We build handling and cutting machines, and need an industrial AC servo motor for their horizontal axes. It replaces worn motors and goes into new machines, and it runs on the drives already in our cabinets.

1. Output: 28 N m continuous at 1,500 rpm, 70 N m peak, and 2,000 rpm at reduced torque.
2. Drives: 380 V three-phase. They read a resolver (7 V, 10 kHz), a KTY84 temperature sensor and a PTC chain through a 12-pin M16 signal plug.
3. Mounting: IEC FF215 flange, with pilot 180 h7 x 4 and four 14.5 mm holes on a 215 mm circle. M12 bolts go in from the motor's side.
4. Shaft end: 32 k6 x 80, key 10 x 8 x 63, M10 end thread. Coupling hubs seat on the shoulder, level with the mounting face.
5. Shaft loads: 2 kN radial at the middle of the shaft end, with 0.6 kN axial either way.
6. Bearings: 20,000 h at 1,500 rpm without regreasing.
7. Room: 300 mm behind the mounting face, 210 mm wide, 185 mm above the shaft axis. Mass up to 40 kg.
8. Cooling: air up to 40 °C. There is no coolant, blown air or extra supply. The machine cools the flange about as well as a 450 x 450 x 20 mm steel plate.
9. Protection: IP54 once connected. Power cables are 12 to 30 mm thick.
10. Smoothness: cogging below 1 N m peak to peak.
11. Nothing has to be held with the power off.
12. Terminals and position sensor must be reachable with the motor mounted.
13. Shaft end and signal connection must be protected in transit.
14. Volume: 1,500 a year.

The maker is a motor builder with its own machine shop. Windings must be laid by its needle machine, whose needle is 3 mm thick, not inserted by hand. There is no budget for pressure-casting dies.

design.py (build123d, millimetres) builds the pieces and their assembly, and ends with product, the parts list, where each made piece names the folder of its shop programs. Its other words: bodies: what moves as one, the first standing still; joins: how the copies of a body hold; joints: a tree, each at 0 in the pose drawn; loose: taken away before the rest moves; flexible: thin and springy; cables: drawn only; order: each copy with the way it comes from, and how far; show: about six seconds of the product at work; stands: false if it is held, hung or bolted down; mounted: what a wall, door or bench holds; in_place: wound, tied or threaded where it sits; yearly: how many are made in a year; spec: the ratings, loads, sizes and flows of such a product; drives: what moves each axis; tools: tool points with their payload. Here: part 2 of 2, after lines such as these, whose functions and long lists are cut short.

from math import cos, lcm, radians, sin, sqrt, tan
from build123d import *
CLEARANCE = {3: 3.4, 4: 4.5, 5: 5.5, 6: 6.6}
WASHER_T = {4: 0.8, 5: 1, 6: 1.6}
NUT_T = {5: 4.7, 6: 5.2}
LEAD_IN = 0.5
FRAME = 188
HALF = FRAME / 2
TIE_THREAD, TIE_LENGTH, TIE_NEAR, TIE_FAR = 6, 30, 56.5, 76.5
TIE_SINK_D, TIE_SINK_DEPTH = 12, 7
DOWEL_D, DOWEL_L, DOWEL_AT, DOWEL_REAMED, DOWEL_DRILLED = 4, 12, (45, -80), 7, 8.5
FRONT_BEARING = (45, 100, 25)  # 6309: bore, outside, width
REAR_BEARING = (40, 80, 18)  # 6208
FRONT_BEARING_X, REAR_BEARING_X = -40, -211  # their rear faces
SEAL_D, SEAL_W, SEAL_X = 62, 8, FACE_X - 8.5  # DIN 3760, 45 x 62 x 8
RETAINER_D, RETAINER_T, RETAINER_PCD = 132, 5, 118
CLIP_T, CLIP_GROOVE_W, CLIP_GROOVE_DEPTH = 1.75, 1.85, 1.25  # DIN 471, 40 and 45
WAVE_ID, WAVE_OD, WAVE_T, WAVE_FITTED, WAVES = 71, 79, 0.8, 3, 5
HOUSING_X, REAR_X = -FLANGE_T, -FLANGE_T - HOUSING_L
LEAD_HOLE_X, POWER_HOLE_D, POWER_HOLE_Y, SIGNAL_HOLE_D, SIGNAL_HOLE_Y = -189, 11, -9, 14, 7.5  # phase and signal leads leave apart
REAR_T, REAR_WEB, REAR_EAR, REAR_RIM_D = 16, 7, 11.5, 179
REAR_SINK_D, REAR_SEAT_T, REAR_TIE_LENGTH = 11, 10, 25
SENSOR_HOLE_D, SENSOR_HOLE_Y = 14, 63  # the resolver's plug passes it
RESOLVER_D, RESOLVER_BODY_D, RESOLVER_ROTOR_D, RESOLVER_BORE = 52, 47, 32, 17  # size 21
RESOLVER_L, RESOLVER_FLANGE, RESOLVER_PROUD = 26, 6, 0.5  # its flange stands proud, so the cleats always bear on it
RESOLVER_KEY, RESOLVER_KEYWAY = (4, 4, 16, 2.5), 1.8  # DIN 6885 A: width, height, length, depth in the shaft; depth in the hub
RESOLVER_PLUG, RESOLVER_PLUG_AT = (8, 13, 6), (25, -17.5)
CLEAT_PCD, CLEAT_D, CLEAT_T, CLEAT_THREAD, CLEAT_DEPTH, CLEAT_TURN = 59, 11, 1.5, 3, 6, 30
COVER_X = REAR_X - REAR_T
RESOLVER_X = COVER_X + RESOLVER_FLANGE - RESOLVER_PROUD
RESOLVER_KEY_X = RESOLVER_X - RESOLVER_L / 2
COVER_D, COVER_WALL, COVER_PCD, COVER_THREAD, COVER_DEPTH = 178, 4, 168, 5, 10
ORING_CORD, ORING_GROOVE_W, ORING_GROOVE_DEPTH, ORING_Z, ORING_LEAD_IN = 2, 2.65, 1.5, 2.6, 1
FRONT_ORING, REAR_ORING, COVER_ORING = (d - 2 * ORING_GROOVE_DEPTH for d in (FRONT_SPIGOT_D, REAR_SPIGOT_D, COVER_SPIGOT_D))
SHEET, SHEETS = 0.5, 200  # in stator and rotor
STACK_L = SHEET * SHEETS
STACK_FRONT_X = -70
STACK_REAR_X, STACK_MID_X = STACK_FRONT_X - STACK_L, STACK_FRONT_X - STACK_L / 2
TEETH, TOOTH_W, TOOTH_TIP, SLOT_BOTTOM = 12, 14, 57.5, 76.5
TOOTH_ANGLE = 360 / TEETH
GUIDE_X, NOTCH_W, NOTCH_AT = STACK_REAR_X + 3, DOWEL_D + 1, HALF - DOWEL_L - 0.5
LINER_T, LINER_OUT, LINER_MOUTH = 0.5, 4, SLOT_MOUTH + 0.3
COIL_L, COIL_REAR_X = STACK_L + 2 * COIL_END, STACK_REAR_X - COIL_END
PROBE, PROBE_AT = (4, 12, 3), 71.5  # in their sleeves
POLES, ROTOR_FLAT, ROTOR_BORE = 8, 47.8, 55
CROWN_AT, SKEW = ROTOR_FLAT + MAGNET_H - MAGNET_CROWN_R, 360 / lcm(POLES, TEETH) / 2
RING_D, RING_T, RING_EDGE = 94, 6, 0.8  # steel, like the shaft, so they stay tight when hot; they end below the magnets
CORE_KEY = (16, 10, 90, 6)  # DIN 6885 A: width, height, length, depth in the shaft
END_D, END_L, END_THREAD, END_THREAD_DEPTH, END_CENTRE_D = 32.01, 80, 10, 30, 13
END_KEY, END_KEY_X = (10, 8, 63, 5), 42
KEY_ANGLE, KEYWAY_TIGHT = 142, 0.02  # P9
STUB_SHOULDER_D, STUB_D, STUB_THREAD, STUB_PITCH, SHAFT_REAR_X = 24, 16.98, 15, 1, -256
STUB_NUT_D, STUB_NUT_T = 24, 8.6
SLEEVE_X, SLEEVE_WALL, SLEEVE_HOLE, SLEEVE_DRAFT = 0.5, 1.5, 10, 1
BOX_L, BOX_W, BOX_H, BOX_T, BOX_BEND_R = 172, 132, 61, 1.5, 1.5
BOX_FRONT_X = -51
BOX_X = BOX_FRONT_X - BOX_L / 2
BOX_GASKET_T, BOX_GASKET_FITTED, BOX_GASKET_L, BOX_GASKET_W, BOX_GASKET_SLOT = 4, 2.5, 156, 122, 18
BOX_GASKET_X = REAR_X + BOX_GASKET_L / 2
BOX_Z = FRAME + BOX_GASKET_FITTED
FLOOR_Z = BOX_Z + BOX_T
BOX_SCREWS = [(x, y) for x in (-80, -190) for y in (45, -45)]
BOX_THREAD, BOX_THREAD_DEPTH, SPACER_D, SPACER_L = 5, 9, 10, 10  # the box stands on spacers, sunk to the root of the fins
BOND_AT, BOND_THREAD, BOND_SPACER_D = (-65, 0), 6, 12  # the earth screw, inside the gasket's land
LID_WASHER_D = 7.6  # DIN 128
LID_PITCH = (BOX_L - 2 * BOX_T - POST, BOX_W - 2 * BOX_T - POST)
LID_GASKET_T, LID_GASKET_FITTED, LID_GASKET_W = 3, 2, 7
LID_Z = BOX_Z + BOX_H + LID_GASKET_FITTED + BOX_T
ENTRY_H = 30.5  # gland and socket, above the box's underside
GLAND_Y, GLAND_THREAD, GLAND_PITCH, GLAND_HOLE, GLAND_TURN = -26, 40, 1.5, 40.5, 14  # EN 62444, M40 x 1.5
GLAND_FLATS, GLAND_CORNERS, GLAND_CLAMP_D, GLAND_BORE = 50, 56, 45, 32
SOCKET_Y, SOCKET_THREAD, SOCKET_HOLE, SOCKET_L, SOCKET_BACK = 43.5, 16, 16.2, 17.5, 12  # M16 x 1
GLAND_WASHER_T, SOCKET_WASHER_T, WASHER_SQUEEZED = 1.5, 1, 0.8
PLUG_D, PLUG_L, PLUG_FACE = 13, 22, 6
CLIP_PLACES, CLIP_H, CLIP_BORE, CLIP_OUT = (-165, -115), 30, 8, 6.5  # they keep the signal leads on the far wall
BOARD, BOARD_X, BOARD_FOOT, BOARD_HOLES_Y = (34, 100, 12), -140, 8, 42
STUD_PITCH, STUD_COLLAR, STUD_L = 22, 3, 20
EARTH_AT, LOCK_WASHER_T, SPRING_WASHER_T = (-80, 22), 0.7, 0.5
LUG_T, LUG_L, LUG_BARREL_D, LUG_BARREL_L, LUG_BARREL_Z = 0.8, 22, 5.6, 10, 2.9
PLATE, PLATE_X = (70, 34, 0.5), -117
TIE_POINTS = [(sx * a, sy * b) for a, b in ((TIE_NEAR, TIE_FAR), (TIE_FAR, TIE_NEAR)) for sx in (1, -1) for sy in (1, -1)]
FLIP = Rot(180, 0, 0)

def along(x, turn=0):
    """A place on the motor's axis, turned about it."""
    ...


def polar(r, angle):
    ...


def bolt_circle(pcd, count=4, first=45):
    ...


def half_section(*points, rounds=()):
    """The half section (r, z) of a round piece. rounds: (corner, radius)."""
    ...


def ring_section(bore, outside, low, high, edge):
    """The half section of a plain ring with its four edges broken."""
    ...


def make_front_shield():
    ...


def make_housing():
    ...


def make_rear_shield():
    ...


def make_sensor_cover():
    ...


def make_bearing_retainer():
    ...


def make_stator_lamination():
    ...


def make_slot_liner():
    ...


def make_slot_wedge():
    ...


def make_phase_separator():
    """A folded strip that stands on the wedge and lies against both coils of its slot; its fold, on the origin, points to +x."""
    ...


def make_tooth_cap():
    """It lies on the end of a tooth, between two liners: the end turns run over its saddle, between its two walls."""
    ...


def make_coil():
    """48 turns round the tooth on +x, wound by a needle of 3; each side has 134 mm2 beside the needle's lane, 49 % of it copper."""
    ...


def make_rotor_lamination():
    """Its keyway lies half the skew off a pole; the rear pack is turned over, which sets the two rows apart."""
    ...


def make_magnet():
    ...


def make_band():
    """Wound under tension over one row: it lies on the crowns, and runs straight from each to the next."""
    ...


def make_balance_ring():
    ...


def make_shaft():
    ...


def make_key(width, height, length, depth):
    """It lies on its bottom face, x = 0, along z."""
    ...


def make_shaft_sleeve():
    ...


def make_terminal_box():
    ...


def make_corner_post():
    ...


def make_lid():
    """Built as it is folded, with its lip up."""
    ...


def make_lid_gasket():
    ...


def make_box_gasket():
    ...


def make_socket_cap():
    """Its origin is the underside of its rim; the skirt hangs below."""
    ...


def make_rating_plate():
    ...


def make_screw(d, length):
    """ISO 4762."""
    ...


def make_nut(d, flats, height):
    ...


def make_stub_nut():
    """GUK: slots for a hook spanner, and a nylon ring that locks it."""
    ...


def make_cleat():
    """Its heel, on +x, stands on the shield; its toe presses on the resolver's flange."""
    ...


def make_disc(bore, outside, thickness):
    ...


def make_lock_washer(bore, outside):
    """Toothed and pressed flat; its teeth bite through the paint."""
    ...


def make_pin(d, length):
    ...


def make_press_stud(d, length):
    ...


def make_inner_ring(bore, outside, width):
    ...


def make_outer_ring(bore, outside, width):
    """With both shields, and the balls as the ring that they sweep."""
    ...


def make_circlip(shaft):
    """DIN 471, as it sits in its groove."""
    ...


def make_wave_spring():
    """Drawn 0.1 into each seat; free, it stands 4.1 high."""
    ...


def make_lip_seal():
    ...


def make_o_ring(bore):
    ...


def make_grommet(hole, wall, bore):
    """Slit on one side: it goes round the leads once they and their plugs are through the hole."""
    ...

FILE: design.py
def make_cable_clip():
    """Its foot sticks to the wall, y = 0; the leads run along x and are pressed in through its mouth."""
    with BuildPart() as clip:
        with BuildSketch(Plane.YZ):
            with Locations((-CLIP_OUT, 0)):
                Circle(CLIP_BORE / 2 + 1.2)
                Circle(CLIP_BORE / 2, mode=Mode.SUBTRACT)
                Rectangle(CLIP_BORE, 2, align=(Align.MAX, Align.CENTER), mode=Mode.SUBTRACT)
        extrude(amount=4, both=True)
        Box(18, 2, 18, align=(Align.CENTER, Align.MAX, Align.CENTER))
    return clip.part


def keyed_plug(tight):
    width, length, height = RESOLVER_PLUG
    with BuildPart() as plug:
        Box(width + tight, length, height + tight, align=(Align.CENTER, Align.MIN, Align.CENTER))
        with Locations((width / 2, 0)):
            Box(1.6, length, 2, align=(Align.CENTER, Align.MIN, Align.CENTER))
    return plug.part


def make_resolver_plug():
    """Six contacts and a key; it plugs in toward -y."""
    return keyed_plug(0.05)


def make_resolver_stator():
    plug = keyed_plug(0)
    flange, body, bore = (RESOLVER_D - 0.03) / 2, RESOLVER_BODY_D / 2, RESOLVER_ROTOR_D / 2 + 0.4
    with BuildPart() as stator:
        revolve(half_section((bore, 0), (flange - LEAD_IN, 0), (flange, -LEAD_IN), (flange, -RESOLVER_FLANGE), (body, -RESOLVER_FLANGE), (body, 1 - RESOLVER_L), (body - 1, -RESOLVER_L), (bore, -RESOLVER_L)), Axis.Z)
        # Socket
        with Locations((0, *RESOLVER_PLUG_AT)):
            with Locations((0, 1.5)):
                Box(RESOLVER_PLUG[0] + 4, 9, RESOLVER_PLUG[2] + 3)
            add(plug, mode=Mode.SUBTRACT)
    return stator.part


def make_resolver_rotor():
    with BuildPart() as rotor:
        revolve(ring_section(RESOLVER_BORE, RESOLVER_ROTOR_D, -RESOLVER_L, 0, LEAD_IN), Axis.Z)
        # Keyway, at its electrical zero
        Box(RESOLVER_BORE / 2 + RESOLVER_KEYWAY, RESOLVER_KEY[0] + 0.02, RESOLVER_L, align=(Align.MIN, Align.CENTER, Align.MAX), mode=Mode.SUBTRACT)
    return rotor.part


def make_probe():
    with BuildPart() as probe:
        Box(*PROBE, align=(Align.CENTER, Align.CENTER, Align.MAX))
        fillet(probe.edges().filter_by(Axis.Y).group_by(Axis.Z)[0], 1)
    return probe.part


def make_terminal_board():
    length, width, height = BOARD
    with BuildPart() as board:
        with BuildSketch():
            RectangleRounded(length, width, 4)
            with GridLocations(0, 2 * BOARD_HOLES_Y, 1, 2):
                Circle(CLEARANCE[5] / 2, mode=Mode.SUBTRACT)
        extrude(amount=BOARD_FOOT)
        Box(length, 3 * STUD_PITCH, height, align=(Align.CENTER, Align.CENTER, Align.MIN))
        # Barriers between the phases
        with GridLocations(0, STUD_PITCH, 1, 2):
            Box(length, 2.5, 2 * height, align=(Align.CENTER, Align.CENTER, Align.MIN))
        with Locations((0, 0, height)), GridLocations(0, STUD_PITCH, 1, 3):
            Cylinder(4, height / 2, align=(Align.CENTER, Align.CENTER, Align.MAX), mode=Mode.SUBTRACT)
    return board.part


def make_phase_stud():
    with BuildPart() as stud:
        revolve(half_section((0, -BOARD[2] / 2), (4, -BOARD[2] / 2), (4, 0), (6.5, 0), (6.5, STUD_COLLAR), (3, STUD_COLLAR), (3, STUD_COLLAR + STUD_L - 0.6), (2.4, STUD_COLLAR + STUD_L), (0, STUD_COLLAR + STUD_L)), Axis.Z)
    return stud.part


def make_ring_lug():
    """DIN 46234; its barrel points to -x."""
    with BuildPart() as lug:
        with BuildSketch():
            Circle(5.5)
            Rectangle(LUG_L - 4, 4, align=(Align.MAX, Align.CENTER))
            Circle(3.2, mode=Mode.SUBTRACT)
        extrude(amount=LUG_T)
        with BuildSketch(Plane.YZ.offset(-LUG_L)):
            with Locations((0, LUG_BARREL_Z)):
                Circle(LUG_BARREL_D / 2)
                Circle(1.7, mode=Mode.SUBTRACT)
        extrude(amount=LUG_BARREL_L)
    return lug.part


def make_gland_body():
    thread, clamp, bore = GLAND_THREAD / 2, GLAND_CLAMP_D / 2, GLAND_BORE / 2 + 0.5
    seat = GLAND_WASHER_T * WASHER_SQUEEZED
    with BuildPart() as body:
        revolve(half_section((bore, -13), (thread - 1, -13), (thread, -12), (thread, seat), (GLAND_FLATS / 2, seat), (GLAND_FLATS / 2, 2.5), (clamp, 2.5), (clamp, 29), (bore + 2, 29), (bore + 2, 19), (bore, 19)), Axis.Z)
        with BuildSketch(Plane.XY.offset(2.5)):
            RegularPolygon(GLAND_FLATS / 2 + 0.25, 6, major_radius=False, rotation=GLAND_TURN)
            Circle(GLAND_CORNERS / 2, mode=Mode.INTERSECT)
            Circle(clamp - 1, mode=Mode.SUBTRACT)
        extrude(amount=6)
        # The turns of the clamping thread that the nut leaves bare
        for z in (10, 12, 14):
            revolve(half_section((clamp, z - 0.8), (clamp, z + 0.8), (clamp - 1.1, z)), Axis.Z, mode=Mode.SUBTRACT)
    return body.part


def make_gland_nut():
    hexagon, height, dome, clamp, mouth = 15.5, 24, GLAND_FLATS / 2, GLAND_CLAMP_D / 2, GLAND_BORE / 2 + 0.5
    with BuildPart() as nut:
        with BuildSketch():
            RegularPolygon(GLAND_FLATS / 2 + 0.75, 6, major_radius=False)
            Circle(GLAND_CORNERS / 2 + 0.5, mode=Mode.INTERSECT)
            with PolarLocations(GLAND_FLATS / 2 + 0.75, 6, start_angle=30), GridLocations(0, 1.8, 1, 13):
                Rectangle(0.7, 0.7, rotation=45, mode=Mode.SUBTRACT)
        extrude(amount=hexagon)
        revolve(half_section((0, hexagon), (dome, hexagon), (dome, height), (0, height), rounds=[((dome, height), 7)]), Axis.Z)
        revolve(half_section((0, 0), (clamp, 0), (clamp, 14), (mouth + 2.5, 20), (mouth, 22), (mouth, height - 0.6), (mouth + 0.6, height), (0, height)), Axis.Z, mode=Mode.SUBTRACT)
    return nut.part


def make_gland_insert():
    with BuildPart() as insert:
        revolve(ring_section(GLAND_BORE, GLAND_BORE + 5, 0, 16, 0.8), Axis.Z)
    return insert.part


def make_signal_socket():
    """The receptacle's shell; its insert stops on the shoulder inside."""
    seat, bore = SOCKET_WASHER_T * WASHER_SQUEEZED, PLUG_D / 2
    with BuildPart() as socket:
        revolve(half_section((bore - 0.8, PLUG_FACE), (bore, PLUG_FACE), (bore, LEAD_IN - SOCKET_BACK), (bore + LEAD_IN, -SOCKET_BACK), (7.5, -SOCKET_BACK), (8, 0.5 - SOCKET_BACK), (8, seat), (9.75, seat), (9.75, 3), (9, 4), (8, 4),
                             (8, SOCKET_L - 0.5), (7.5, SOCKET_L), (6.4, SOCKET_L), (6.4, PLUG_FACE + 1), (bore - 0.8, PLUG_FACE + 1)), Axis.Z)
        # Key for the cable's plug and for the insert
        with Locations((0, 6.4, 1 - SOCKET_BACK)):
            Box(2, 1.8, SOCKET_BACK + SOCKET_L - 2, align=(Align.CENTER, Align.CENTER, Align.MIN))
    return socket.part


def make_signal_plug():
    """The receptacle's insert: its twelve pins are crimped to the signal wires, and it snaps into the shell from behind."""
    with BuildPart() as plug:
        with BuildSketch():
            Circle(PLUG_D / 2)
            with Locations((0, 6.4)):
                Rectangle(2.2, 2, mode=Mode.SUBTRACT)
        extrude(amount=-PLUG_L)
        with BuildSketch():
            with Locations(*bolt_circle(8.6, 9, 30), *bolt_circle(3.2, 3, 30)):
                Circle(0.5)
        extrude(amount=7)
    return plug.part


def on_box(y, out=0):
    """A place on the box's front wall."""
    return Location(Plane((BOX_FRONT_X + out, y, BOX_Z + ENTRY_H), x_dir=(0, 1, 0), z_dir=(1, 0, 0)))


TOOTH_ANGLES = [k * TOOTH_ANGLE for k in range(TEETH)]
SLOT_ANGLES = [a + TOOTH_ANGLE / 2 for a in TOOTH_ANGLES]
ROWS = [(STACK_MID_X + side * STACK_L / 4, KEY_ANGLE - side * SKEW / 2) for side in (1, -1)]  # place and angle of each row of magnets
PACK = SHEETS // 2
THERMISTOR_ANGLES, SENSOR_ANGLE = TOOTH_ANGLES[:3], TOOTH_ANGLES[3]  # one bead on a coil of each phase, at or next to the star point
CLIP_Y, CLIP_Z = BOX_W / 2 - BOX_T, BOX_Z + CLIP_H
LID_POINTS = [(BOX_X + sx * LID_PITCH[0] / 2, sy * LID_PITCH[1] / 2) for sx in (1, -1) for sy in (1, -1)]
STUDS_Y = (0, -STUD_PITCH, STUD_PITCH)  # U, V, W
LUG_Z, EARTH_LUG_Z = FLOOR_Z + BOARD[2] + STUD_COLLAR, FLOOR_Z + LOCK_WASHER_T
CLEAT_POINTS = bolt_circle(CLEAT_PCD, 3, CLEAT_TURN)
SUPPLY_SEAT = LUG_T + WASHER_T[6] + NUT_T[6]  # the supply's lugs go on here, under the upper washers

if __name__ == "__main__":
    stator_sheet, rotor_sheet, magnet, ring = make_stator_lamination(), make_rotor_lamination(), make_magnet(), make_balance_ring()
    liner, wedge, cap, coil, probe = make_slot_liner(), make_slot_wedge(), make_tooth_cap(), make_coil(), make_probe()
    separator, band, cable_clip = make_phase_separator(), make_band(), make_cable_clip()
    front_screw, rear_screw = make_screw(TIE_THREAD, TIE_LENGTH), make_screw(TIE_THREAD, REAR_TIE_LENGTH)
    retainer_screw, box_screw, cover_screw, cleat_screw, lid_screw = make_screw(5, 16), make_screw(5, 20), make_screw(5, 12), make_screw(3, 6), make_screw(4, 12)
    spacer, bonded_seal, spring_washer = make_disc(5.3, SPACER_D, SPACER_L), make_disc(5.7, 10, WASHER_T[5]), make_disc(6.4, 12, SPRING_WASHER_T)
    washer_m4, washer_m5, washer_m6 = make_disc(4.1, LID_WASHER_D, WASHER_T[4]), make_disc(5.3, 10, WASHER_T[5]), make_disc(6.4, 12, WASHER_T[6])
    nut_m5, nut_m6, cleat, lock_washer = make_nut(5, 8, NUT_T[5]), make_nut(6, 10, NUT_T[6]), make_cleat(), make_lock_washer(6.4, 11)
    dowel, post, board_stud, phase_stud, lug = make_pin(DOWEL_D, DOWEL_L), make_corner_post(), make_press_stud(5, 18), make_phase_stud(), make_ring_lug()
    lugs = [Pos(BOARD_X, y, LUG_Z) for y in STUDS_Y] + [Pos(*at, EARTH_LUG_Z) for at in (EARTH_AT, BOND_AT)]
    board_seats = [Pos(BOARD_X, y, FLOOR_Z + BOARD_FOOT) for y in (BOARD_HOLES_Y, -BOARD_HOLES_Y)]
    assembly = Compound(children=[
        along(HOUSING_X) * make_housing(),  # Housing-1
        along(0) * make_front_shield(),  # Front shield-1
        along(REAR_X) * make_rear_shield(),  # Rear shield-1
        along(COVER_X) * make_sensor_cover(),  # Sensor cover-1
        *[along(-TIE_SINK_DEPTH) * Pos(*at) * front_screw for at in TIE_POINTS],  # Front screw
        *[along(REAR_X - REAR_SEAT_T) * Pos(*at) * FLIP * rear_screw for at in TIE_POINTS],  # Rear screw
        *[along(x - DOWEL_L / 2) * Pos(*DOWEL_AT) * dowel for x in (HOUSING_X, REAR_X)],  # Dowel
        Pos(GUIDE_X, 0, FRAME - DOWEL_L) * dowel,  # Dowel-3
        *[along(STACK_FRONT_X - (k + 1) * SHEET) * stator_sheet for k in range(SHEETS)],  # Stator lamination
        *[along(STACK_MID_X, a) * liner for a in SLOT_ANGLES],  # Slot liner
        *[along(STACK_MID_X, a) * Plane.YZ.offset(TOOTH_TIP + LINER_T).location * wedge for a in SLOT_ANGLES],  # Slot wedge
        *[along(STACK_MID_X, a) * Pos(SLOT_BOTTOM - LINER_T) * separator for a in SLOT_ANGLES],  # Phase separator
        *[along(STACK_FRONT_X, a) * cap for a in TOOTH_ANGLES],  # Tooth cap
        *[along(STACK_REAR_X, a) * FLIP * cap for a in TOOTH_ANGLES],  # Tooth cap
        *[along(STACK_MID_X, a) * coil for a in TOOTH_ANGLES],  # Coil
        along(COIL_REAR_X, SENSOR_ANGLE) * Pos(PROBE_AT) * probe,  # Temperature sensor-1
        *[along(COIL_REAR_X, a) * Pos(PROBE_AT) * probe for a in THERMISTOR_ANGLES],  # Thermistor
        along(0, KEY_ANGLE) * make_shaft(),  # Shaft-1
        along(STACK_MID_X, KEY_ANGLE) * Pos(ROTOR_BORE / 2 - CORE_KEY[3]) * make_key(*CORE_KEY),  # Core key-1
        along(END_KEY_X, KEY_ANGLE) * Pos(round(END_D) / 2 - END_KEY[3]) * make_key(*END_KEY),  # Shaft key-1
        *[along(x) * ring for x in (STACK_FRONT_X, STACK_REAR_X - RING_T)],  # Balance ring
        *[along(STACK_FRONT_X - (k + 1) * SHEET, ROWS[0][1]) * rotor_sheet for k in range(PACK)],  # Rotor lamination
        *[along(STACK_MID_X - k * SHEET, ROWS[1][1]) * FLIP * rotor_sheet for k in range(PACK)],  # Rotor lamination
        *[along(x, turn + k * 360 / POLES) * magnet for x, turn in ROWS for k in range(POLES)],  # Magnet
        *[along(*row) * band for row in ROWS],  # Band
        along(FRONT_BEARING_X) * make_inner_ring(*FRONT_BEARING),  # Front bearing inner-1
        along(FRONT_BEARING_X) * make_outer_ring(*FRONT_BEARING),  # Front bearing outer-1
        along(REAR_BEARING_X) * make_inner_ring(*REAR_BEARING),  # Rear bearing inner-1
        along(REAR_BEARING_X) * make_outer_ring(*REAR_BEARING),  # Rear bearing outer-1
        along(FRONT_BEARING_X + FRONT_BEARING[2]) * make_circlip(FRONT_BEARING[0]),  # Front circlip-1
        along(REAR_BEARING_X - CLIP_T) * make_circlip(REAR_BEARING[0]),  # Rear circlip-1
        along(FRONT_BEARING_X - RETAINER_T) * make_bearing_retainer(),  # Bearing retainer-1
        *[along(FRONT_BEARING_X - RETAINER_T) * Pos(*at) * FLIP * retainer_screw for at in bolt_circle(RETAINER_PCD)],  # Retainer screw
        along(REAR_BEARING_X - WAVE_FITTED) * make_wave_spring(),  # Wave spring-1
        along(SEAL_X) * make_lip_seal(),  # Lip seal-1
        along(RESOLVER_X) * make_resolver_stator(),  # Resolver stator-1
        along(RESOLVER_KEY_X, KEY_ANGLE) * Pos(RESOLVER_BORE / 2 - RESOLVER_KEY[3]) * make_key(*RESOLVER_KEY),  # Resolver key-1
        along(RESOLVER_X, KEY_ANGLE) * make_resolver_rotor(),  # Resolver rotor-1
        along(RESOLVER_X - RESOLVER_L) * FLIP * make_stub_nut(),  # Resolver nut-1
        along(RESOLVER_X) * Pos(0, *RESOLVER_PLUG_AT) * make_resolver_plug(),  # Resolver plug-1
        *[along(COVER_X, CLEAT_TURN + k * 120) * Pos(CLEAT_PCD / 2) * FLIP * cleat for k in range(3)],  # Resolver cleat
        *[along(COVER_X - RESOLVER_PROUD - CLEAT_T) * Pos(*at) * FLIP * cleat_screw for at in CLEAT_POINTS],  # Cleat screw
        along(REAR_X - REAR_WEB) * Pos(0, SENSOR_HOLE_Y) * make_grommet(SENSOR_HOLE_D, REAR_WEB, 6),  # Shield grommet-1
        along(HOUSING_X - ORING_Z) * make_o_ring(FRONT_ORING),  # Front O-ring-1
        along(REAR_X + ORING_Z) * make_o_ring(REAR_ORING),  # Rear O-ring-1
        along(COVER_X + ORING_Z) * make_o_ring(COVER_ORING),  # Cover O-ring-1
        *[along(COVER_X - COVER_WALL) * Pos(*at) * FLIP * cover_screw for at in bolt_circle(COVER_PCD)],  # Cover screw
        Pos(BOX_GASKET_X, 0, (FRAME + BOX_Z - BOX_GASKET_T) / 2) * make_box_gasket(),  # Box gasket-1
        *[Pos(*at, BOX_Z - SPACER_L) * spacer for at in BOX_SCREWS],  # Box spacer
        Pos(*BOND_AT, FRAME) * make_disc(6.4, BOND_SPACER_D, BOX_GASKET_FITTED),  # Earth spacer-1
        Pos(BOX_X, 0, BOX_Z) * make_terminal_box(),  # Terminal box-1
        *[Pos(*at, BOX_Z + BOX_H) * post for at in LID_POINTS],  # Corner post
        *[Pos(BOARD_X, y, BOX_Z) * board_stud for y in (BOARD_HOLES_Y, -BOARD_HOLES_Y)],  # Board stud
        Pos(*EARTH_AT, BOX_Z) * make_press_stud(6, 20),  # Earth stud-1
        Pos(LEAD_HOLE_X, POWER_HOLE_Y, BOX_Z) * make_grommet(POWER_HOLE_D, BOX_T, 8),  # Box grommet-1
        Pos(LEAD_HOLE_X, SIGNAL_HOLE_Y, BOX_Z) * make_grommet(SIGNAL_HOLE_D, BOX_T, 8),  # Signal grommet-1
        *[Pos(x, CLIP_Y, CLIP_Z) * cable_clip for x in CLIP_PLACES],  # Cable clip
        *[Pos(*at, FLOOR_Z) * bonded_seal for at in BOX_SCREWS],  # Bonded seal
        *[Pos(*at, FLOOR_Z + WASHER_T[5]) * box_screw for at in BOX_SCREWS],  # Box screw
        Pos(BOARD_X, 0, FLOOR_Z) * make_terminal_board(),  # Terminal board-1
        *[Pos(BOARD_X, y, FLOOR_Z + BOARD[2]) * phase_stud for y in STUDS_Y],  # Phase stud
        *[seat * washer_m5 for seat in board_seats],  # Washer M5
        *[seat * Pos(0, 0, WASHER_T[5]) * nut_m5 for seat in board_seats],  # Board nut
        *[Pos(*at, FLOOR_Z) * lock_washer for at in (EARTH_AT, BOND_AT)],  # Toothed lock washer
        *[seat * lug for seat in lugs],  # Ring lug
        *[seat * Pos(0, 0, LUG_T) * washer_m6 for seat in lugs],  # Washer M6
        lugs[4] * Pos(0, 0, LUG_T + WASHER_T[6]) * make_screw(BOND_THREAD, 16),  # Earth screw-1
        *[seat * Pos(0, 0, LUG_T + WASHER_T[6]) * nut_m6 for seat in lugs[:4]],  # Terminal nut
        *[seat * Pos(0, 0, SUPPLY_SEAT) * washer_m6 for seat in lugs[:4]],  # Washer M6
        *[seat * Pos(0, 0, SUPPLY_SEAT + WASHER_T[6]) * spring_washer for seat in lugs[:4]],  # Spring washer
        *[seat * Pos(0, 0, SUPPLY_SEAT + WASHER_T[6] + SPRING_WASHER_T) * nut_m6 for seat in lugs[:4]],  # Terminal nut
        on_box(GLAND_Y) * make_disc(GLAND_THREAD, GLAND_FLATS, GLAND_WASHER_T),  # Gland washer-1
        on_box(SOCKET_Y) * make_disc(SOCKET_THREAD, 19.5, SOCKET_WASHER_T),  # Socket washer-1
        on_box(GLAND_Y) * make_gland_body(),  # Gland body-1
        on_box(GLAND_Y, 19) * make_gland_insert(),  # Gland insert-1
        on_box(GLAND_Y, 15.5) * Rot(0, 0, GLAND_TURN) * make_gland_nut(),  # Gland nut-1
        on_box(GLAND_Y, -BOX_T) * FLIP * make_nut(GLAND_THREAD, 46, 5),  # Gland locknut-1
        on_box(SOCKET_Y) * make_signal_socket(),  # Signal socket-1
        on_box(SOCKET_Y, -BOX_T) * FLIP * make_lock_washer(SOCKET_HOLE, 22),  # Socket lock washer-1
        on_box(SOCKET_Y, -BOX_T - LOCK_WASHER_T) * FLIP * make_nut(SOCKET_THREAD, 19, 3),  # Socket nut-1
        on_box(SOCKET_Y, PLUG_FACE) * make_signal_plug(),  # Signal plug-1
        on_box(SOCKET_Y, SOCKET_L - 1) * make_socket_cap(),  # Socket cap-1
        Pos(BOX_X, 0, LID_Z - BOX_T - LID_GASKET_T) * make_lid_gasket(),  # Lid gasket-1
        Pos(BOX_X, 0, LID_Z) * FLIP * make_lid(),  # Lid-1
        *[Pos(*at, LID_Z) * washer_m4 for at in LID_POINTS],  # Washer M4
        *[Pos(*at, LID_Z + WASHER_T[4]) * lid_screw for at in LID_POINTS],  # Lid screw
        Pos(PLATE_X, HALF, HALF) * Rot(-90, 0, 0) * make_rating_plate(),  # Rating plate-1
        along(SLEEVE_X, KEY_ANGLE) * make_shaft_sleeve(),  # Shaft sleeve-1
    ])


def copies(name, last, first=1):
    return [f"{name}-{k}" for k in range(first, last + 1)]


def one_by_one(names, way, travel):
    return [{"put": [name], "from": way, "travel": travel} for name in names]


def thread(male, d, pitch, start, end):
    return {"male": male, "d": d, "pitch": pitch, "from": list(start), "to": list(end)}


def wire(d, finish, *points):
    """A cable of the frame through (place, heading) pairs."""
    return {"d": d, "finish": finish, "through": [["frame", [round(v, 2) for v in at], [round(v, 3) for v in Vector(way).normalized()]] for at, way in points]}


def round_axis(r, angle, x):
    y, z = polar(r, angle)
    return x, y, HALF + z


def tangent(angle, way=1, rise=0):
    return rise, -way * sin(radians(angle)), way * cos(radians(angle))


def round_the_end(r, x, start, end):
    """Points of a wire that runs round behind the end turns, about one every 30 degrees."""
    steps = max(1, round(abs(end - start) / TOOTH_ANGLE))
    return [(round_axis(r, a, x), tangent(a, 1 if end > start else -1)) for a in (start + k * (end - start) / steps for k in range(steps + 1))]


def jumper(r, start, end):
    """A sleeved end of winding wire that runs from one coil to another."""
    return wire(2, "white rubber", (round_axis(r, start + 1.5, COIL_REAR_X), tangent(start, 1, -0.6)), *round_the_end(r, COIL_REAR_X - 2.5, start + 10, end - 10),
                (round_axis(r, end - 1.5, COIL_REAR_X), tangent(end, 1, 0.6)))


def crimp(x, y, z, way):
    """A wire's two points in the barrel of the lug that lies there."""
    points = [((x - LUG_L + depth, y, z + LUG_BARREL_Z), way) for depth in (0, LUG_BARREL_L)]
    return points if way == FRONT else points[::-1]


def phase_lead(finish, angle, r, back, place, stud_y):
    """From a phase's first coil round to the power hole, up through housing and grommet, to its lug."""
    x, y = (middle + off for middle, off in zip((LEAD_HOLE_X, POWER_HOLE_Y), polar(2, place)))
    behind = round_the_end(r, COIL_REAR_X - back, angle - 15, 120) if angle > 120 else []
    return wire(3.2, finish, (round_axis(PROBE_AT - 1, angle, COIL_REAR_X), tangent(angle, -1, -0.5)), *behind, ((x, y, FRAME - 7), UP), ((x, y, FLOOR_Z + 2), UP),
                ((x + 11, y + 0.45 * (stud_y - y), LUG_Z + LUG_BARREL_Z - 1.5), (1, (stud_y - y) / 14, 0.3)), *crimp(BOARD_X, stud_y, LUG_Z, FRONT))


def signal_lead(d, finish, start, beside):
    """On through the signal hole, across to the far wall, and through both clips to the signal plug; beside: its place in the bundle."""
    u, v = beside
    x, y, wall = LEAD_HOLE_X + u, SIGNAL_HOLE_Y + v, CLIP_Y - CLIP_OUT - u
    return wire(d, finish, *start, ((x, y, FRAME - 7), UP), ((x, y, FLOOR_Z + 6), UP), ((x, SOCKET_Y - 12, CLIP_Z - v), (0, 1, 0)),
                *[((at, wall, CLIP_Z - v), FRONT) for at in CLIP_PLACES], ((BOX_FRONT_X + PLUG_FACE - PLUG_L, SOCKET_Y - u, BOX_Z + ENTRY_H - v), FRONT))


def probe_end(angle, way):
    """Where the leads leave the sensor on that coil: at its upper (1) or lower (-1) end."""
    middle, heading = round_axis(PROBE_AT, angle, COIL_REAR_X - PROBE[2] / 2), tangent(angle)
    return [at + way * PROBE[1] / 2 * step for at, step in zip(middle, heading)], heading


FRONT, BACK, UP, DOWN = [1, 0, 0], [-1, 0, 0], [0, 0, 1], [0, 0, -1]
RESOLVER_PLUG_X = RESOLVER_X + RESOLVER_PLUG_AT[1]
KEY_WAY = [0, *polar(1, KEY_ANGLE)]
STATOR_SHEETS, ROTOR_SHEETS = copies("Stator lamination", SHEETS), copies("Rotor lamination", SHEETS)
ROTOR_PACKS = ROTOR_SHEETS[:PACK], ROTOR_SHEETS[PACK:]
FRONT_BEARING_NAME, REAR_BEARING_NAME = "deep-groove ball bearing 6309-2Z, 45 x 100 x 25", "deep-groove ball bearing 6208-2Z, 40 x 80 x 18"
SOCKET_NAME = "signal receptacle M16, 12 pins, keyed: metal shell and snap-in crimp insert"
RESOLVER_NAME, BOARD_NAME, GLAND_NAME = "frameless resolver size 21, 7 V 10 kHz, keyed", "terminal board 3 x M6, 690 V 63 A", "cable gland M40 x 1.5, polyamide, for 22 to 32; takes reducing seals down to 10"
BLACK = "#101216 paint"

product = {
    "name": "Industrial AC servo motor, 188 frame",
    "yearly": 1500,
    "pieces": {
        # Fits, the mounting face and the pilot are masked and stay bare
        "Housing": {"folder": "housing", "material": "aluminium 6063-T6", "finish": BLACK},
        "Front shield": {"folder": "front_shield", "material": "cast iron", "finish": BLACK},
        "Rear shield": {"folder": "rear_shield", "material": "cast iron", "finish": BLACK},
        "Sensor cover": {"folder": "sensor_cover", "material": "aluminium A356", "finish": BLACK},
        "Bearing retainer": {"folder": "bearing_retainer", "material": "mild steel S235", "finish": "zinc steel"},
        # Both kinds of lamination have an insulating coat
        "Stator lamination": {"folder": "stator_lamination", "material": "electrical steel M400-50A", "finish": "steel"},
        "Rotor lamination": {"folder": "rotor_lamination", "material": "electrical steel M400-50A", "finish": "steel"},
        # Liners, wedges and separators are class F polyester laminate (DMD)
        "Slot liner": {"folder": "slot_liner", "material": "PET", "finish": "#e8e0c8 plastic", "flexible": True},
        "Slot wedge": {"folder": "slot_wedge", "material": "PET", "finish": "#e8e0c8 plastic"},
        "Phase separator": {"folder": "phase_separator", "material": "PET", "finish": "#e8e0c8 plastic", "flexible": True},
        "Tooth cap": {"folder": "tooth_cap", "material": "PBT-GF30 V0", "finish": "#e6d9b0 plastic"},
        "Shaft": {"folder": "shaft", "material": "alloy steel 42CrMo4", "finish": "steel",
                  "threads": [thread(True, STUB_THREAD, STUB_PITCH, (0, 0, RESOLVER_X - RESOLVER_L - 1), (0, 0, SHAFT_REAR_X))]},
        "Balance ring": {"folder": "balance_ring", "material": "steel C45", "finish": "steel"},
        "Terminal box": {"folder": "terminal_box", "material": "steel DC01", "finish": BLACK},
        "Corner post": {"folder": "corner_post", "material": "mild steel S235", "finish": BLACK},
        "Lid": {"folder": "lid", "material": "steel DC01", "finish": BLACK},
        # Both gaskets are closed-cell EPDM sponge
        "Box gasket": {"folder": "box_gasket", "material": "foam", "finish": "black rubber"},
        "Lid gasket": {"folder": "lid_gasket", "material": "foam", "finish": "black rubber"},
        "Shaft sleeve": {"folder": "shaft_sleeve", "material": "LDPE", "finish": "#e9e048 plastic", "flexible": True},
        "Socket cap": {"folder": "socket_cap", "material": "TPE", "finish": "#dcdce0 plastic"},
        "Rating plate": {"folder": "rating_plate", "material": "aluminium 5052-H32", "finish": "aluminium"},
        # The maker winds coils and bands in place from bought wire and tape; each is drawn as one solid
        # The magnets are sintered NdFeB, the bands are glass and epoxy, the resolver is steel and copper
        "Coil": {"bought": "enamelled copper winding wire 1.32 mm, class F, 48 turns", "material": "copper", "finish": "copper", "grams": 164},
        "Magnet": {"bought": "NdFeB N38SH loaf magnet 30 x 6 x 50, crown R36", "material": "steel", "finish": "nickel", "grams": 55},
        "Band": {"bought": "glass-fibre banding tape, epoxy-bonded", "material": "PA6-GF30", "finish": "#c9c08a plastic", "grams": 12.5},
        "Temperature sensor": {"bought": "KTY84-130 winding temperature sensor, double PTFE sleeve, 4 kV", "finish": "white plastic", "grams": 0.3},
        "Thermistor": {"bought": "PTC thermistor 130 C, one bead of a DIN 44082 triplet, double PTFE sleeve, 4 kV", "finish": "blue plastic", "grams": 0.3},
        "Front bearing inner": {"bought": FRONT_BEARING_NAME, "material": "bearing steel 100Cr6", "finish": "steel", "grams": 260},
        "Front bearing outer": {"bought": FRONT_BEARING_NAME, "material": "bearing steel 100Cr6", "finish": "steel", "grams": 570},
        "Rear bearing inner": {"bought": REAR_BEARING_NAME, "material": "bearing steel 100Cr6", "finish": "steel", "grams": 120},
        "Rear bearing outer": {"bought": REAR_BEARING_NAME, "material": "bearing steel 100Cr6", "finish": "steel", "grams": 250},
        "Front circlip": {"bought": "circlip DIN 471 45 x 1.75", "material": "spring steel", "finish": "blackened steel", "grams": 7.5, "flexible": True},
        "Rear circlip": {"bought": "circlip DIN 471 40 x 1.75", "material": "spring steel", "finish": "blackened steel", "grams": 6, "flexible": True},
        "Wave spring": {"bought": "wave spring washer 71 x 79 x 0.8, five waves, free height 4.1, 320 N at 3", "material": "spring steel", "finish": "blackened steel", "grams": 6, "flexible": True},
        "Lip seal": {"bought": "rotary shaft seal DIN 3760 A 45 x 62 x 8", "material": "rubber FKM", "finish": "black rubber", "grams": 20},
        "Core key": {"bought": "parallel key DIN 6885 A 16 x 10 x 90", "material": "steel C45", "finish": "steel", "grams": 108},
        "Shaft key": {"bought": "parallel key DIN 6885 A 10 x 8 x 63", "material": "steel C45", "finish": "steel", "grams": 38},
        "Resolver key": {"bought": "parallel key DIN 6885 A 4 x 4 x 16", "material": "steel C45", "finish": "steel", "grams": 1.9},
        "Resolver stator": {"bought": RESOLVER_NAME, "material": "steel", "finish": "steel", "grams": 170},
        "Resolver rotor": {"bought": RESOLVER_NAME, "material": "steel", "finish": "steel", "grams": 90},
        "Resolver nut": {"bought": "self-locking shaft nut GUK M15 x 1, nylon insert", "material": "steel", "finish": "zinc steel", "grams": 15, "threads": [thread(False, STUB_THREAD, STUB_PITCH, (0, 0, 0), (0, 0, STUB_NUT_T))]},
        "Resolver plug": {"bought": "crimp plug, 6 contacts, keyed", "material": "PA6", "finish": "white plastic", "grams": 1},
        "Resolver cleat": {"bought": "synchro clamp 3.2 x 11 x 1.5, with a heel of 0.5", "material": "stainless steel 304", "finish": "steel", "grams": 1},
        # The screws of cleats, shields, retainer and cover go in with medium threadlocker
        "Cleat screw": {"bought": "ISO4762 M3x6"},
        "Front screw": {"bought": "ISO4762 M6x30"},
        "Rear screw": {"bought": "ISO4762 M6x25"},
        "Retainer screw": {"bought": "ISO4762 M5x16"},
        "Cover screw": {"bought": "ISO4762 M5x12", "finish": "blackened steel"},
        "Box screw": {"bought": "ISO4762 M5x20"},
        "Earth screw": {"bought": "ISO4762 M6x16"},
        "Lid screw": {"bought": "ISO4762 M4x12", "finish": "blackened steel"},
        "Dowel": {"bought": "ISO2338 4x12"},
        "Washer M4": {"bought": "spring lock washer DIN 128 A4, 4.1 x 7.6 x 0.8, yellow zinc", "material": "spring steel", "finish": "brass", "grams": 0.2},
        "Washer M5": {"bought": "ISO7089 M5"},
        "Washer M6": {"bought": "ISO7089 M6", "finish": "brass"},
        "Toothed lock washer": {"bought": "toothed lock washer DIN 6797 A 6.4", "material": "spring steel", "finish": "zinc steel", "grams": 0.3},
        "Socket lock washer": {"bought": "toothed lock washer 16.2 x 22 x 0.7", "material": "spring steel", "finish": "zinc steel", "grams": 0.8},

        "Spring washer": {"bought": "DIN137 M6"},
        "Bonded seal": {"bought": "bonded sealing washer M5, 5.7 x 10 x 1, steel with an NBR lip", "material": "steel", "finish": "zinc steel", "grams": 0.4},
        "Box spacer": {"bought": "spacer sleeve 5.3 x 10 x 10", "material": "stainless steel 304", "finish": "steel", "grams": 4.5},
        "Earth spacer": {"bought": "spacer ring 6.4 x 12 x 2.5", "material": "stainless steel 304", "finish": "steel", "grams": 1.6},
        "Gland washer": {"bought": "flat sealing washer 40 x 50 x 1.5", "material": "rubber NBR", "finish": "black rubber", "grams": 1.3},
        "Socket washer": {"bought": "flat sealing washer 16 x 19.5 x 1", "material": "rubber NBR", "finish": "black rubber", "grams": 0.1},
        "Board nut": {"bought": "ISO4032 M5"},
        "Terminal nut": {"bought": "ISO4032 M6", "finish": "brass"},
        "Board stud": {"bought": "STUD M5x18"},
        "Earth stud": {"bought": "STUD M6x20"},
        "Front O-ring": {"bought": "ORING 166x2", "material": "rubber NBR"},
        "Rear O-ring": {"bought": "ORING 168x2", "material": "rubber NBR"},
        "Cover O-ring": {"bought": "ORING 153x2", "material": "rubber NBR"},
        "Shield grommet": {"bought": "split rubber grommet, 14 hole, 6 bore, for a wall of 7", "material": "rubber NBR", "finish": "black rubber", "grams": 2},
        "Box grommet": {"bought": "split rubber grommet, 11 hole, 8 bore", "material": "rubber NBR", "finish": "black rubber", "grams": 0.6},
        "Signal grommet": {"bought": "split rubber grommet, 14 hole, 8 bore", "material": "rubber NBR", "finish": "black rubber", "grams": 1},
        "Cable clip": {"bought": "self-adhesive cable clip, 8 bore", "material": "PA6", "finish": "white plastic", "grams": 1},
        "Terminal board": {"bought": BOARD_NAME, "material": "bakelite", "finish": "#5a2d1c plastic", "grams": 55},
        "Phase stud": {"bought": BOARD_NAME, "material": "brass C360", "finish": "brass", "grams": 10, "threads": [thread(True, 6, 1, (0, 0, STUD_COLLAR), (0, 0, STUD_COLLAR + STUD_L))]},
        "Ring lug": {"bought": "ring terminal DIN 46234 6-2.5, 32 A", "material": "copper", "finish": "tin", "grams": 2},
        "Gland body": {"bought": GLAND_NAME, "material": "PA6", "finish": "#16181e plastic", "grams": 42, "threads": [thread(True, GLAND_THREAD, GLAND_PITCH, (0, 0, 0), (0, 0, -13))]},
        "Gland insert": {"bought": GLAND_NAME, "material": "rubber NBR", "finish": "black rubber", "grams": 5},
        "Gland nut": {"bought": GLAND_NAME, "material": "PA6", "finish": "#16181e plastic", "grams": 20},
        "Gland locknut": {"bought": "gland locknut M40 x 1.5", "material": "brass C360", "finish": "nickel", "grams": 20, "threads": [thread(False, GLAND_THREAD, GLAND_PITCH, (0, 0, 0), (0, 0, 5))]},
        "Signal socket": {"bought": SOCKET_NAME, "material": "zinc", "finish": "nickel", "grams": 14, "threads": [thread(True, SOCKET_THREAD, 1, (0, 0, 0), (0, 0, -SOCKET_BACK))]},
        "Socket nut": {"bought": "panel nut M16 x 1", "material": "brass C360", "finish": "nickel", "grams": 3, "threads": [thread(False, SOCKET_THREAD, 1, (0, 0, 0), (0, 0, 3))]},
        "Signal plug": {"bought": SOCKET_NAME, "material": "PA6", "finish": "white plastic", "grams": 4},
    },
    "bodies": {
        "frame": ["Housing-1"],
        "rotor": ["Shaft-1", "Core key-1", "Shaft key-1", "Resolver key-1", *copies("Balance ring", 2), *ROTOR_SHEETS, *copies("Magnet", 2 * POLES), *copies("Band", 2),
                  "Front bearing inner-1", "Rear bearing inner-1", "Front circlip-1", "Rear circlip-1", "Resolver rotor-1", "Resolver nut-1"],
        "sleeve": ["Shaft sleeve-1"],
    },
    "joins": [
        # Four laser seams run along the stack, in its grooves; the warm housing shrinks onto it
        *[[a, b, "weld"] for a, b in zip(STATOR_SHEETS, STATOR_SHEETS[1:])],
        *[[sheet, "Housing-1", "press"] for sheet in STATOR_SHEETS],
        # The varnish dip bonds liners, wedges, separators and sensors; each is joined to one of the pieces that it lies on
        *[[liner, STATOR_SHEETS[0], "glue"] for liner in copies("Slot liner", TEETH)],
        *[[f"{piece}-{k + 1}", f"{on}-{k + 1}", "glue"] for piece, on in (("Slot wedge", "Slot liner"), ("Phase separator", "Coil")) for k in range(TEETH)],
        *[[f"Coil-{k % TEETH + 1}", f"Tooth cap-{k + 1}", "tie"] for k in range(2 * TEETH)],
        ["Temperature sensor-1", "Coil-4", "glue"], *[[f"Thermistor-{k}", f"Coil-{k}", "glue"] for k in (1, 2, 3)],
        # Each of the rotor's two packs is laser-welded along two of its ribs, and shrunk onto the shaft
        *[[a, b, "weld"] for pack in ROTOR_PACKS for a, b in zip(pack, pack[1:])],
        *[[piece, "Shaft-1", "press"] for piece in ROTOR_SHEETS + copies("Balance ring", 2)],
        *[[key, "Shaft-1", "press"] for key in ("Core key-1", "Shaft key-1", "Resolver key-1")],
        # Each magnet is bonded to all the sheets under it
        *[[f"Magnet-{k + 1}", ROTOR_PACKS[k // POLES][PACK // 2], "glue"] for k in range(2 * POLES)],
        *[[f"Band-{k // POLES + 1}", f"Magnet-{k + 1}", "glue"] for k in range(2 * POLES)],
        ["Front bearing inner-1", "Shaft-1", "press"], ["Rear bearing inner-1", "Shaft-1", "press"],
        ["Front circlip-1", "Shaft-1", "snap"], ["Rear circlip-1", "Shaft-1", "snap"],
        ["Lip seal-1", "Front shield-1", "press"],
        *[[dowel, "Housing-1", "press"] for dowel in copies("Dowel", 3)],
        *[[post, "Terminal box-1", "weld"] for post in copies("Corner post", 4)],  # TIG, with the corner seams
        *[[stud, "Terminal box-1", "press"] for stud in ("Board stud-1", "Board stud-2", "Earth stud-1")],  # their flush heads clinch into the floor
        ["Shield grommet-1", "Rear shield-1", "snap"], ["Box grommet-1", "Terminal box-1", "snap"], ["Signal grommet-1", "Terminal box-1", "snap"],
        *[[clip, "Terminal box-1", "glue"] for clip in copies("Cable clip", 2)],
        ["Signal plug-1", "Signal socket-1", "press"], ["Resolver plug-1", "Resolver stator-1", "press"],  # both plugs latch
        ["Socket cap-1", "Signal socket-1", "press"],
        ["Rating plate-1", "Housing-1", "glue"],
    ],
    "joints": [
        {"name": "shaft", "type": "hinge", "on": "frame", "moves": "rotor", "at": [0, 0, HALF], "axis": FRONT},
        {"name": "sleeve", "type": "slide", "on": "rotor", "moves": "sleeve", "at": [0, 0, HALF], "axis": FRONT, "range": [0, END_L + 20], "loose": True},
    ],
    # 192 turns a phase give 310 V at 1500 rpm and 3.3 N m per ampere: 8.5 A rated, 23 A peak; with a weakened field it reaches 2000
    "drives": [{"joint": "shaft", "by": ["Coil-1", "Magnet-1"], "rated": 28, "peak": 70, "speed": 12000, "brake": False}],
    "tools": [{"on": "Shaft-1", "at": [END_L, 0, HALF], "payload_kg": 0}],
    # Supply: 380 V three-phase from the drive, 8.5 A rated, 23 A peak, through the gland to the studs U, V, W; its earth core and its screen go to the earth stud.
    # Motor: three 2.5 mm2 leads from the studs, through a hole of their own; four coils in series in each phase; the phases meet in a star.
    # Earth: a 2.5 mm2 lead bonds the earth stud to a screw of its own in the housing; each of its lugs lies on a toothed washer, and so does the socket's nut.
    # The shields and the cover are earthed through their bare spigots, the lid through its screws and its bare seats.
    # Resolver: 7 V, 10 kHz, 50 mA from the drive; three screened pairs (excitation, sine, cosine) to pins 1 to 6 of the signal socket.
    # Their drain wire goes to pin 11, and on to the drive's earth; at the resolver it is cut back. Pin 12 is free.
    # Temperature sensor and the three thermistors in series: 2 mA from the drive's inputs; a pair each, to pins 7, 8 and 9, 10.
    # These sensors and their leads lie in two sleeves (reinforced insulation, EN 61800-5-1), and all signal leads stay 5.5 or more from the phase leads.
    # There is no brake and no fan. The fuses and the stop circuit are the drive's, which also trips on the thermistors and on lost feedback.
    "cables": [
        phase_lead("red rubber", 120, PROBE_AT, 0, 0, STUDS_Y[0]),
        phase_lead("yellow rubber", 150, PROBE_AT + 3, 4.5, 240, STUDS_Y[1]),
        phase_lead("blue rubber", 180, PROBE_AT - 1, 7.5, 120, STUDS_Y[2]),
        *[jumper(r, first + k * 90, first + (k + 1) * 90) for r, first in ((61, 120), (63.5, 150), (66, 180)) for k in range(3)],
        jumper(61, 30, 60), jumper(63.5, 60, 90),
        wire(3.2, "#7fb800 rubber", *crimp(*EARTH_AT, EARTH_LUG_Z, BACK), ((EARTH_AT[0] - LUG_L - EARTH_AT[1] / 2, EARTH_AT[1] / 2, EARTH_LUG_Z + LUG_BARREL_Z), (0, -1, 0)),
             ((EARTH_AT[0] - LUG_L, BOND_AT[1], EARTH_LUG_Z + LUG_BARREL_Z), FRONT), *crimp(*BOND_AT, EARTH_LUG_Z, FRONT)),
        signal_lead(4.5, "grey rubber", [(round_axis(RESOLVER_PLUG_AT[0] + RESOLVER_PLUG[1], 90, RESOLVER_PLUG_X), UP), (round_axis(SENSOR_HOLE_Y - 15, 90, RESOLVER_PLUG_X), UP), (round_axis(SENSOR_HOLE_Y, 90, COVER_X + 3), FRONT),
                                         (round_axis(SENSOR_HOLE_Y, 90, REAR_X), FRONT)], (-1.5, 0)),
        signal_lead(2.2, "white rubber", [(probe_end(SENSOR_ANGLE, -1)[0], (0, 1, 1.5))], (1.8, -1.3)),
        *[wire(2.2, "orange rubber", probe_end(a, 1), probe_end(b, -1)) for a, b in zip(THERMISTOR_ANGLES, THERMISTOR_ANGLES[1:])],
        signal_lead(2.2, "orange rubber", [probe_end(THERMISTOR_ANGLES[-1], 1)], (1.8, 1.3)),
    ],
    "order": [
        {"group": "stator", "steps": [
            {"put": STATOR_SHEETS[:1]}, *one_by_one(STATOR_SHEETS[1:], BACK, 2),
            {"put": copies("Slot liner", TEETH), "from": BACK, "travel": 110},
            {"put": copies("Tooth cap", TEETH), "from": FRONT, "travel": 10},
            {"put": copies("Tooth cap", 2 * TEETH, TEETH + 1), "from": BACK, "travel": 10},
            {"put": copies("Coil", TEETH), "in_place": "wound"},
            {"put": copies("Slot wedge", TEETH), "from": BACK, "travel": 130},
            {"put": copies("Phase separator", TEETH), "from": BACK, "travel": 140},
            # The signal harness is made and tested with the stator: the resolver's plug is on it, the pins at its other end stay bare
            {"put": ["Temperature sensor-1", *copies("Thermistor", 3)], "from": BACK, "travel": 10}]},
        *[{"group": name, "steps": [{"put": pack[:1]}, *one_by_one(pack[1:], BACK, 2)]} for name, pack in zip(("front pack", "rear pack"), ROTOR_PACKS)],
        # The bearing is clamped in its shield on the bench, away from the magnets
        {"group": "front end", "steps": [
            {"put": ["Front shield-1"]},
            {"put": ["Front bearing inner-1", "Front bearing outer-1"], "from": BACK, "travel": 30},
            {"put": ["Bearing retainer-1"], "from": BACK, "travel": 10},
            {"put": copies("Retainer screw", 4), "from": BACK, "travel": 25},
            {"put": ["Front O-ring-1"], "from": BACK, "travel": 30}]},
        {"group": "rotor", "steps": [
            {"put": ["Shaft-1"]},
            {"put": ["Balance ring-1"], "from": BACK, "travel": 200},
            {"put": ["Core key-1"], "from": KEY_WAY, "travel": 40},
            {"put": ["@front pack"], "from": BACK, "travel": 190},
            {"put": ["@rear pack"], "from": BACK, "travel": 140},
            {"put": ["Balance ring-2"], "from": BACK, "travel": 90},
            *[{"put": [f"Magnet-{k + 1}"], "from": [0, *polar(1, ROWS[k // POLES][1] + k * 360 / POLES)], "travel": 15} for k in range(2 * POLES)],
            *[{"put": [band], "in_place": "wound"} for band in copies("Band", 2)],
            {"put": ["Rear bearing inner-1", "Rear bearing outer-1"], "from": BACK, "travel": 70},
            {"put": ["Rear circlip-1"], "from": BACK, "travel": 50},
            # A tube through the seal's seat presses on the inner ring; the circlip follows the same way
            {"put": ["@front end"], "from": FRONT, "travel": 135},
            {"put": ["Front circlip-1"], "from": FRONT, "travel": 100}]},
        {"group": "rear end", "steps": [
            {"put": ["Rear shield-1"]},
            {"put": ["Rear O-ring-1"], "from": FRONT, "travel": 25},
            {"put": ["Wave spring-1"], "from": FRONT, "travel": 30}]},
        {"group": "cover", "steps": [{"put": ["Sensor cover-1"]}, {"put": ["Cover O-ring-1"], "from": FRONT, "travel": 10}]},
        {"group": "box", "steps": [
            {"put": ["Terminal box-1"]},
            {"put": copies("Corner post", 4), "from": UP, "travel": 65},
            {"put": ["Board stud-1", "Board stud-2", "Earth stud-1"], "from": DOWN, "travel": 25},
            {"put": copies("Cable clip", 2), "from": [0, -1, 0], "travel": 20}]},
        {"group": "board", "steps": [{"put": ["Terminal board-1"]}, {"put": copies("Phase stud", 3), "from": UP, "travel": 20}]},
        {"group": "gland", "steps": [{"put": ["Gland body-1"]}, {"put": ["Gland insert-1"], "from": FRONT, "travel": 15}, {"put": ["Gland nut-1"], "from": FRONT, "travel": 25},
                                     {"put": ["Gland washer-1"], "from": BACK, "travel": 20}]},
        {"group": "socket", "steps": [{"put": ["Signal socket-1"]}, {"put": ["Socket washer-1"], "from": BACK, "travel": 20}]},
        {"put": ["Housing-1"]},
        {"put": ["Dowel-3"], "from": UP, "travel": 15},
        # The leads are then led out through their two holes, from the open rear end, still without their lugs and the socket's insert
        {"put": ["@stator"], "from": BACK, "travel": 160},
        {"put": ["Dowel-1"], "from": FRONT, "travel": 10},
        {"put": ["Dowel-2"], "from": BACK, "travel": 10},
        {"put": ["@rotor"], "from": FRONT, "travel": 240},
        {"put": copies("Front screw", 8), "from": FRONT, "travel": 45},
        # The resolver's plug goes through the shield's bare hole as the shield is offered up
        {"put": ["@rear end"], "from": BACK, "travel": 70},
        {"put": copies("Rear screw", 8), "from": BACK, "travel": 35},
        {"put": ["Shield grommet-1"], "from": BACK, "travel": 25},
        {"put": ["Lip seal-1"], "from": FRONT, "travel": 95},
        {"put": ["Resolver key-1"], "path": [[6 * v for v in KEY_WAY], [-35, 0, 0]]},
        {"put": ["Resolver rotor-1", "Resolver stator-1"], "from": BACK, "travel": 40},
        {"put": ["Resolver nut-1"], "from": BACK, "travel": 15},
        {"put": copies("Resolver cleat", 3), "from": BACK, "travel": 35},
        # Direct current from U to V and W locks the rotor; the resolver's stator is turned until it reads zero, and clamped
        {"put": copies("Cleat screw", 3), "from": BACK, "travel": 40},
        {"put": ["Resolver plug-1"], "from": UP, "travel": 10},
        {"put": ["@cover"], "from": BACK, "travel": 45},
        {"put": copies("Cover screw", 4), "from": BACK, "travel": 50},
        {"put": ["Box gasket-1"], "from": UP, "travel": 10},
        {"put": [*copies("Box spacer", 4), "Earth spacer-1"], "from": UP, "travel": 15},
        {"put": ["@box"], "from": UP, "travel": 15},
        {"put": copies("Bonded seal", 4), "from": UP, "travel": 65},
        {"put": copies("Box screw", 4), "from": UP, "travel": 85},
        {"put": ["Box grommet-1", "Signal grommet-1"], "from": UP, "travel": 65},
        {"put": copies("Toothed lock washer", 2), "from": UP, "travel": 65},
        {"put": ["Ring lug-5"], "from": UP, "travel": 65},
        {"put": ["Washer M6-5"], "from": UP, "travel": 65},
        {"put": ["Earth screw-1"], "from": UP, "travel": 80},
        {"put": ["@board"], "from": UP, "travel": 65},
        {"put": copies("Washer M5", 2), "from": UP, "travel": 60},
        {"put": copies("Board nut", 2), "from": UP, "travel": 60},
        {"put": copies("Ring lug", 4), "from": UP, "travel": 65},
        {"put": copies("Washer M6", 4), "from": UP, "travel": 65},
        {"put": copies("Terminal nut", 4), "from": UP, "travel": 65},
        {"put": copies("Washer M6", 9, 6), "from": UP, "travel": 65},
        {"put": copies("Spring washer", 4), "from": UP, "travel": 65},
        {"put": copies("Terminal nut", 8, 5), "from": UP, "travel": 65},
        {"put": ["@gland"], "from": FRONT, "travel": 70},
        {"put": ["Gland locknut-1"], "path": [[-13, 0, 0], [0, 0, 3], [0, 0, 60]]},
        {"put": ["@socket"], "from": FRONT, "travel": 20},
        {"put": ["Socket lock washer-1"], "path": [[-13, 0, 0], [0, 0, 45]]},
        {"put": ["Socket nut-1"], "path": [[-13, 0, 0], [0, 0, 45]]},
        # The signal pins are snapped into the insert here, in the box
        {"put": ["Signal plug-1"], "path": [[-27, 0, 0], [0, 0, 45]]},
        {"put": ["Lid gasket-1"], "from": UP, "travel": 10},
        {"put": ["Lid-1"], "from": UP, "travel": 15},
        {"put": copies("Washer M4", 4), "from": UP, "travel": 10},
        {"put": copies("Lid screw", 4), "from": UP, "travel": 20},
        {"put": ["Rating plate-1"], "from": [0, 1, 0], "travel": 10},
        {"put": ["Socket cap-1"], "from": FRONT, "travel": 15},
        {"put": ["Shaft key-1"], "from": KEY_WAY, "travel": 15},
        {"put": ["Shaft sleeve-1"], "from": FRONT, "travel": 90},
    ],
    "show": [{"move": {"sleeve": END_L + 20}, "seconds": 1}, {"move": {"shaft": 90}, "seconds": 0.6}, {"move": {"shaft": 180}, "seconds": 0.6},
             {"move": {"shaft": 1080}, "seconds": 2, "steady": True}, {"move": {"shaft": 0}, "seconds": 1.8}],
    # At work it hangs on its flange
    "stands": False, "mounted": ["Front shield-1"],
    "spec": {
        "size": [344, FRAME, 260],
        "grams": 35000,
        "volts": 380, "watts": 4400, "ip": 54,  # watts at the shaft; tight once the gland holds its cable and the socket its plug
        "mates": [["Front shield-1", "PCD 215"], ["Shaft-1", "M10"]],
        "loads": [{"on": "Shaft-1", "newtons": 2000, "way": DOWN, "at": [END_L / 2, 0, HALF]}, {"on": "Shaft-1", "newtons": 600, "way": BACK, "at": [END_L, 0, HALF]}, {"joint": "shaft", "newton_metres": 70}],
    },
}
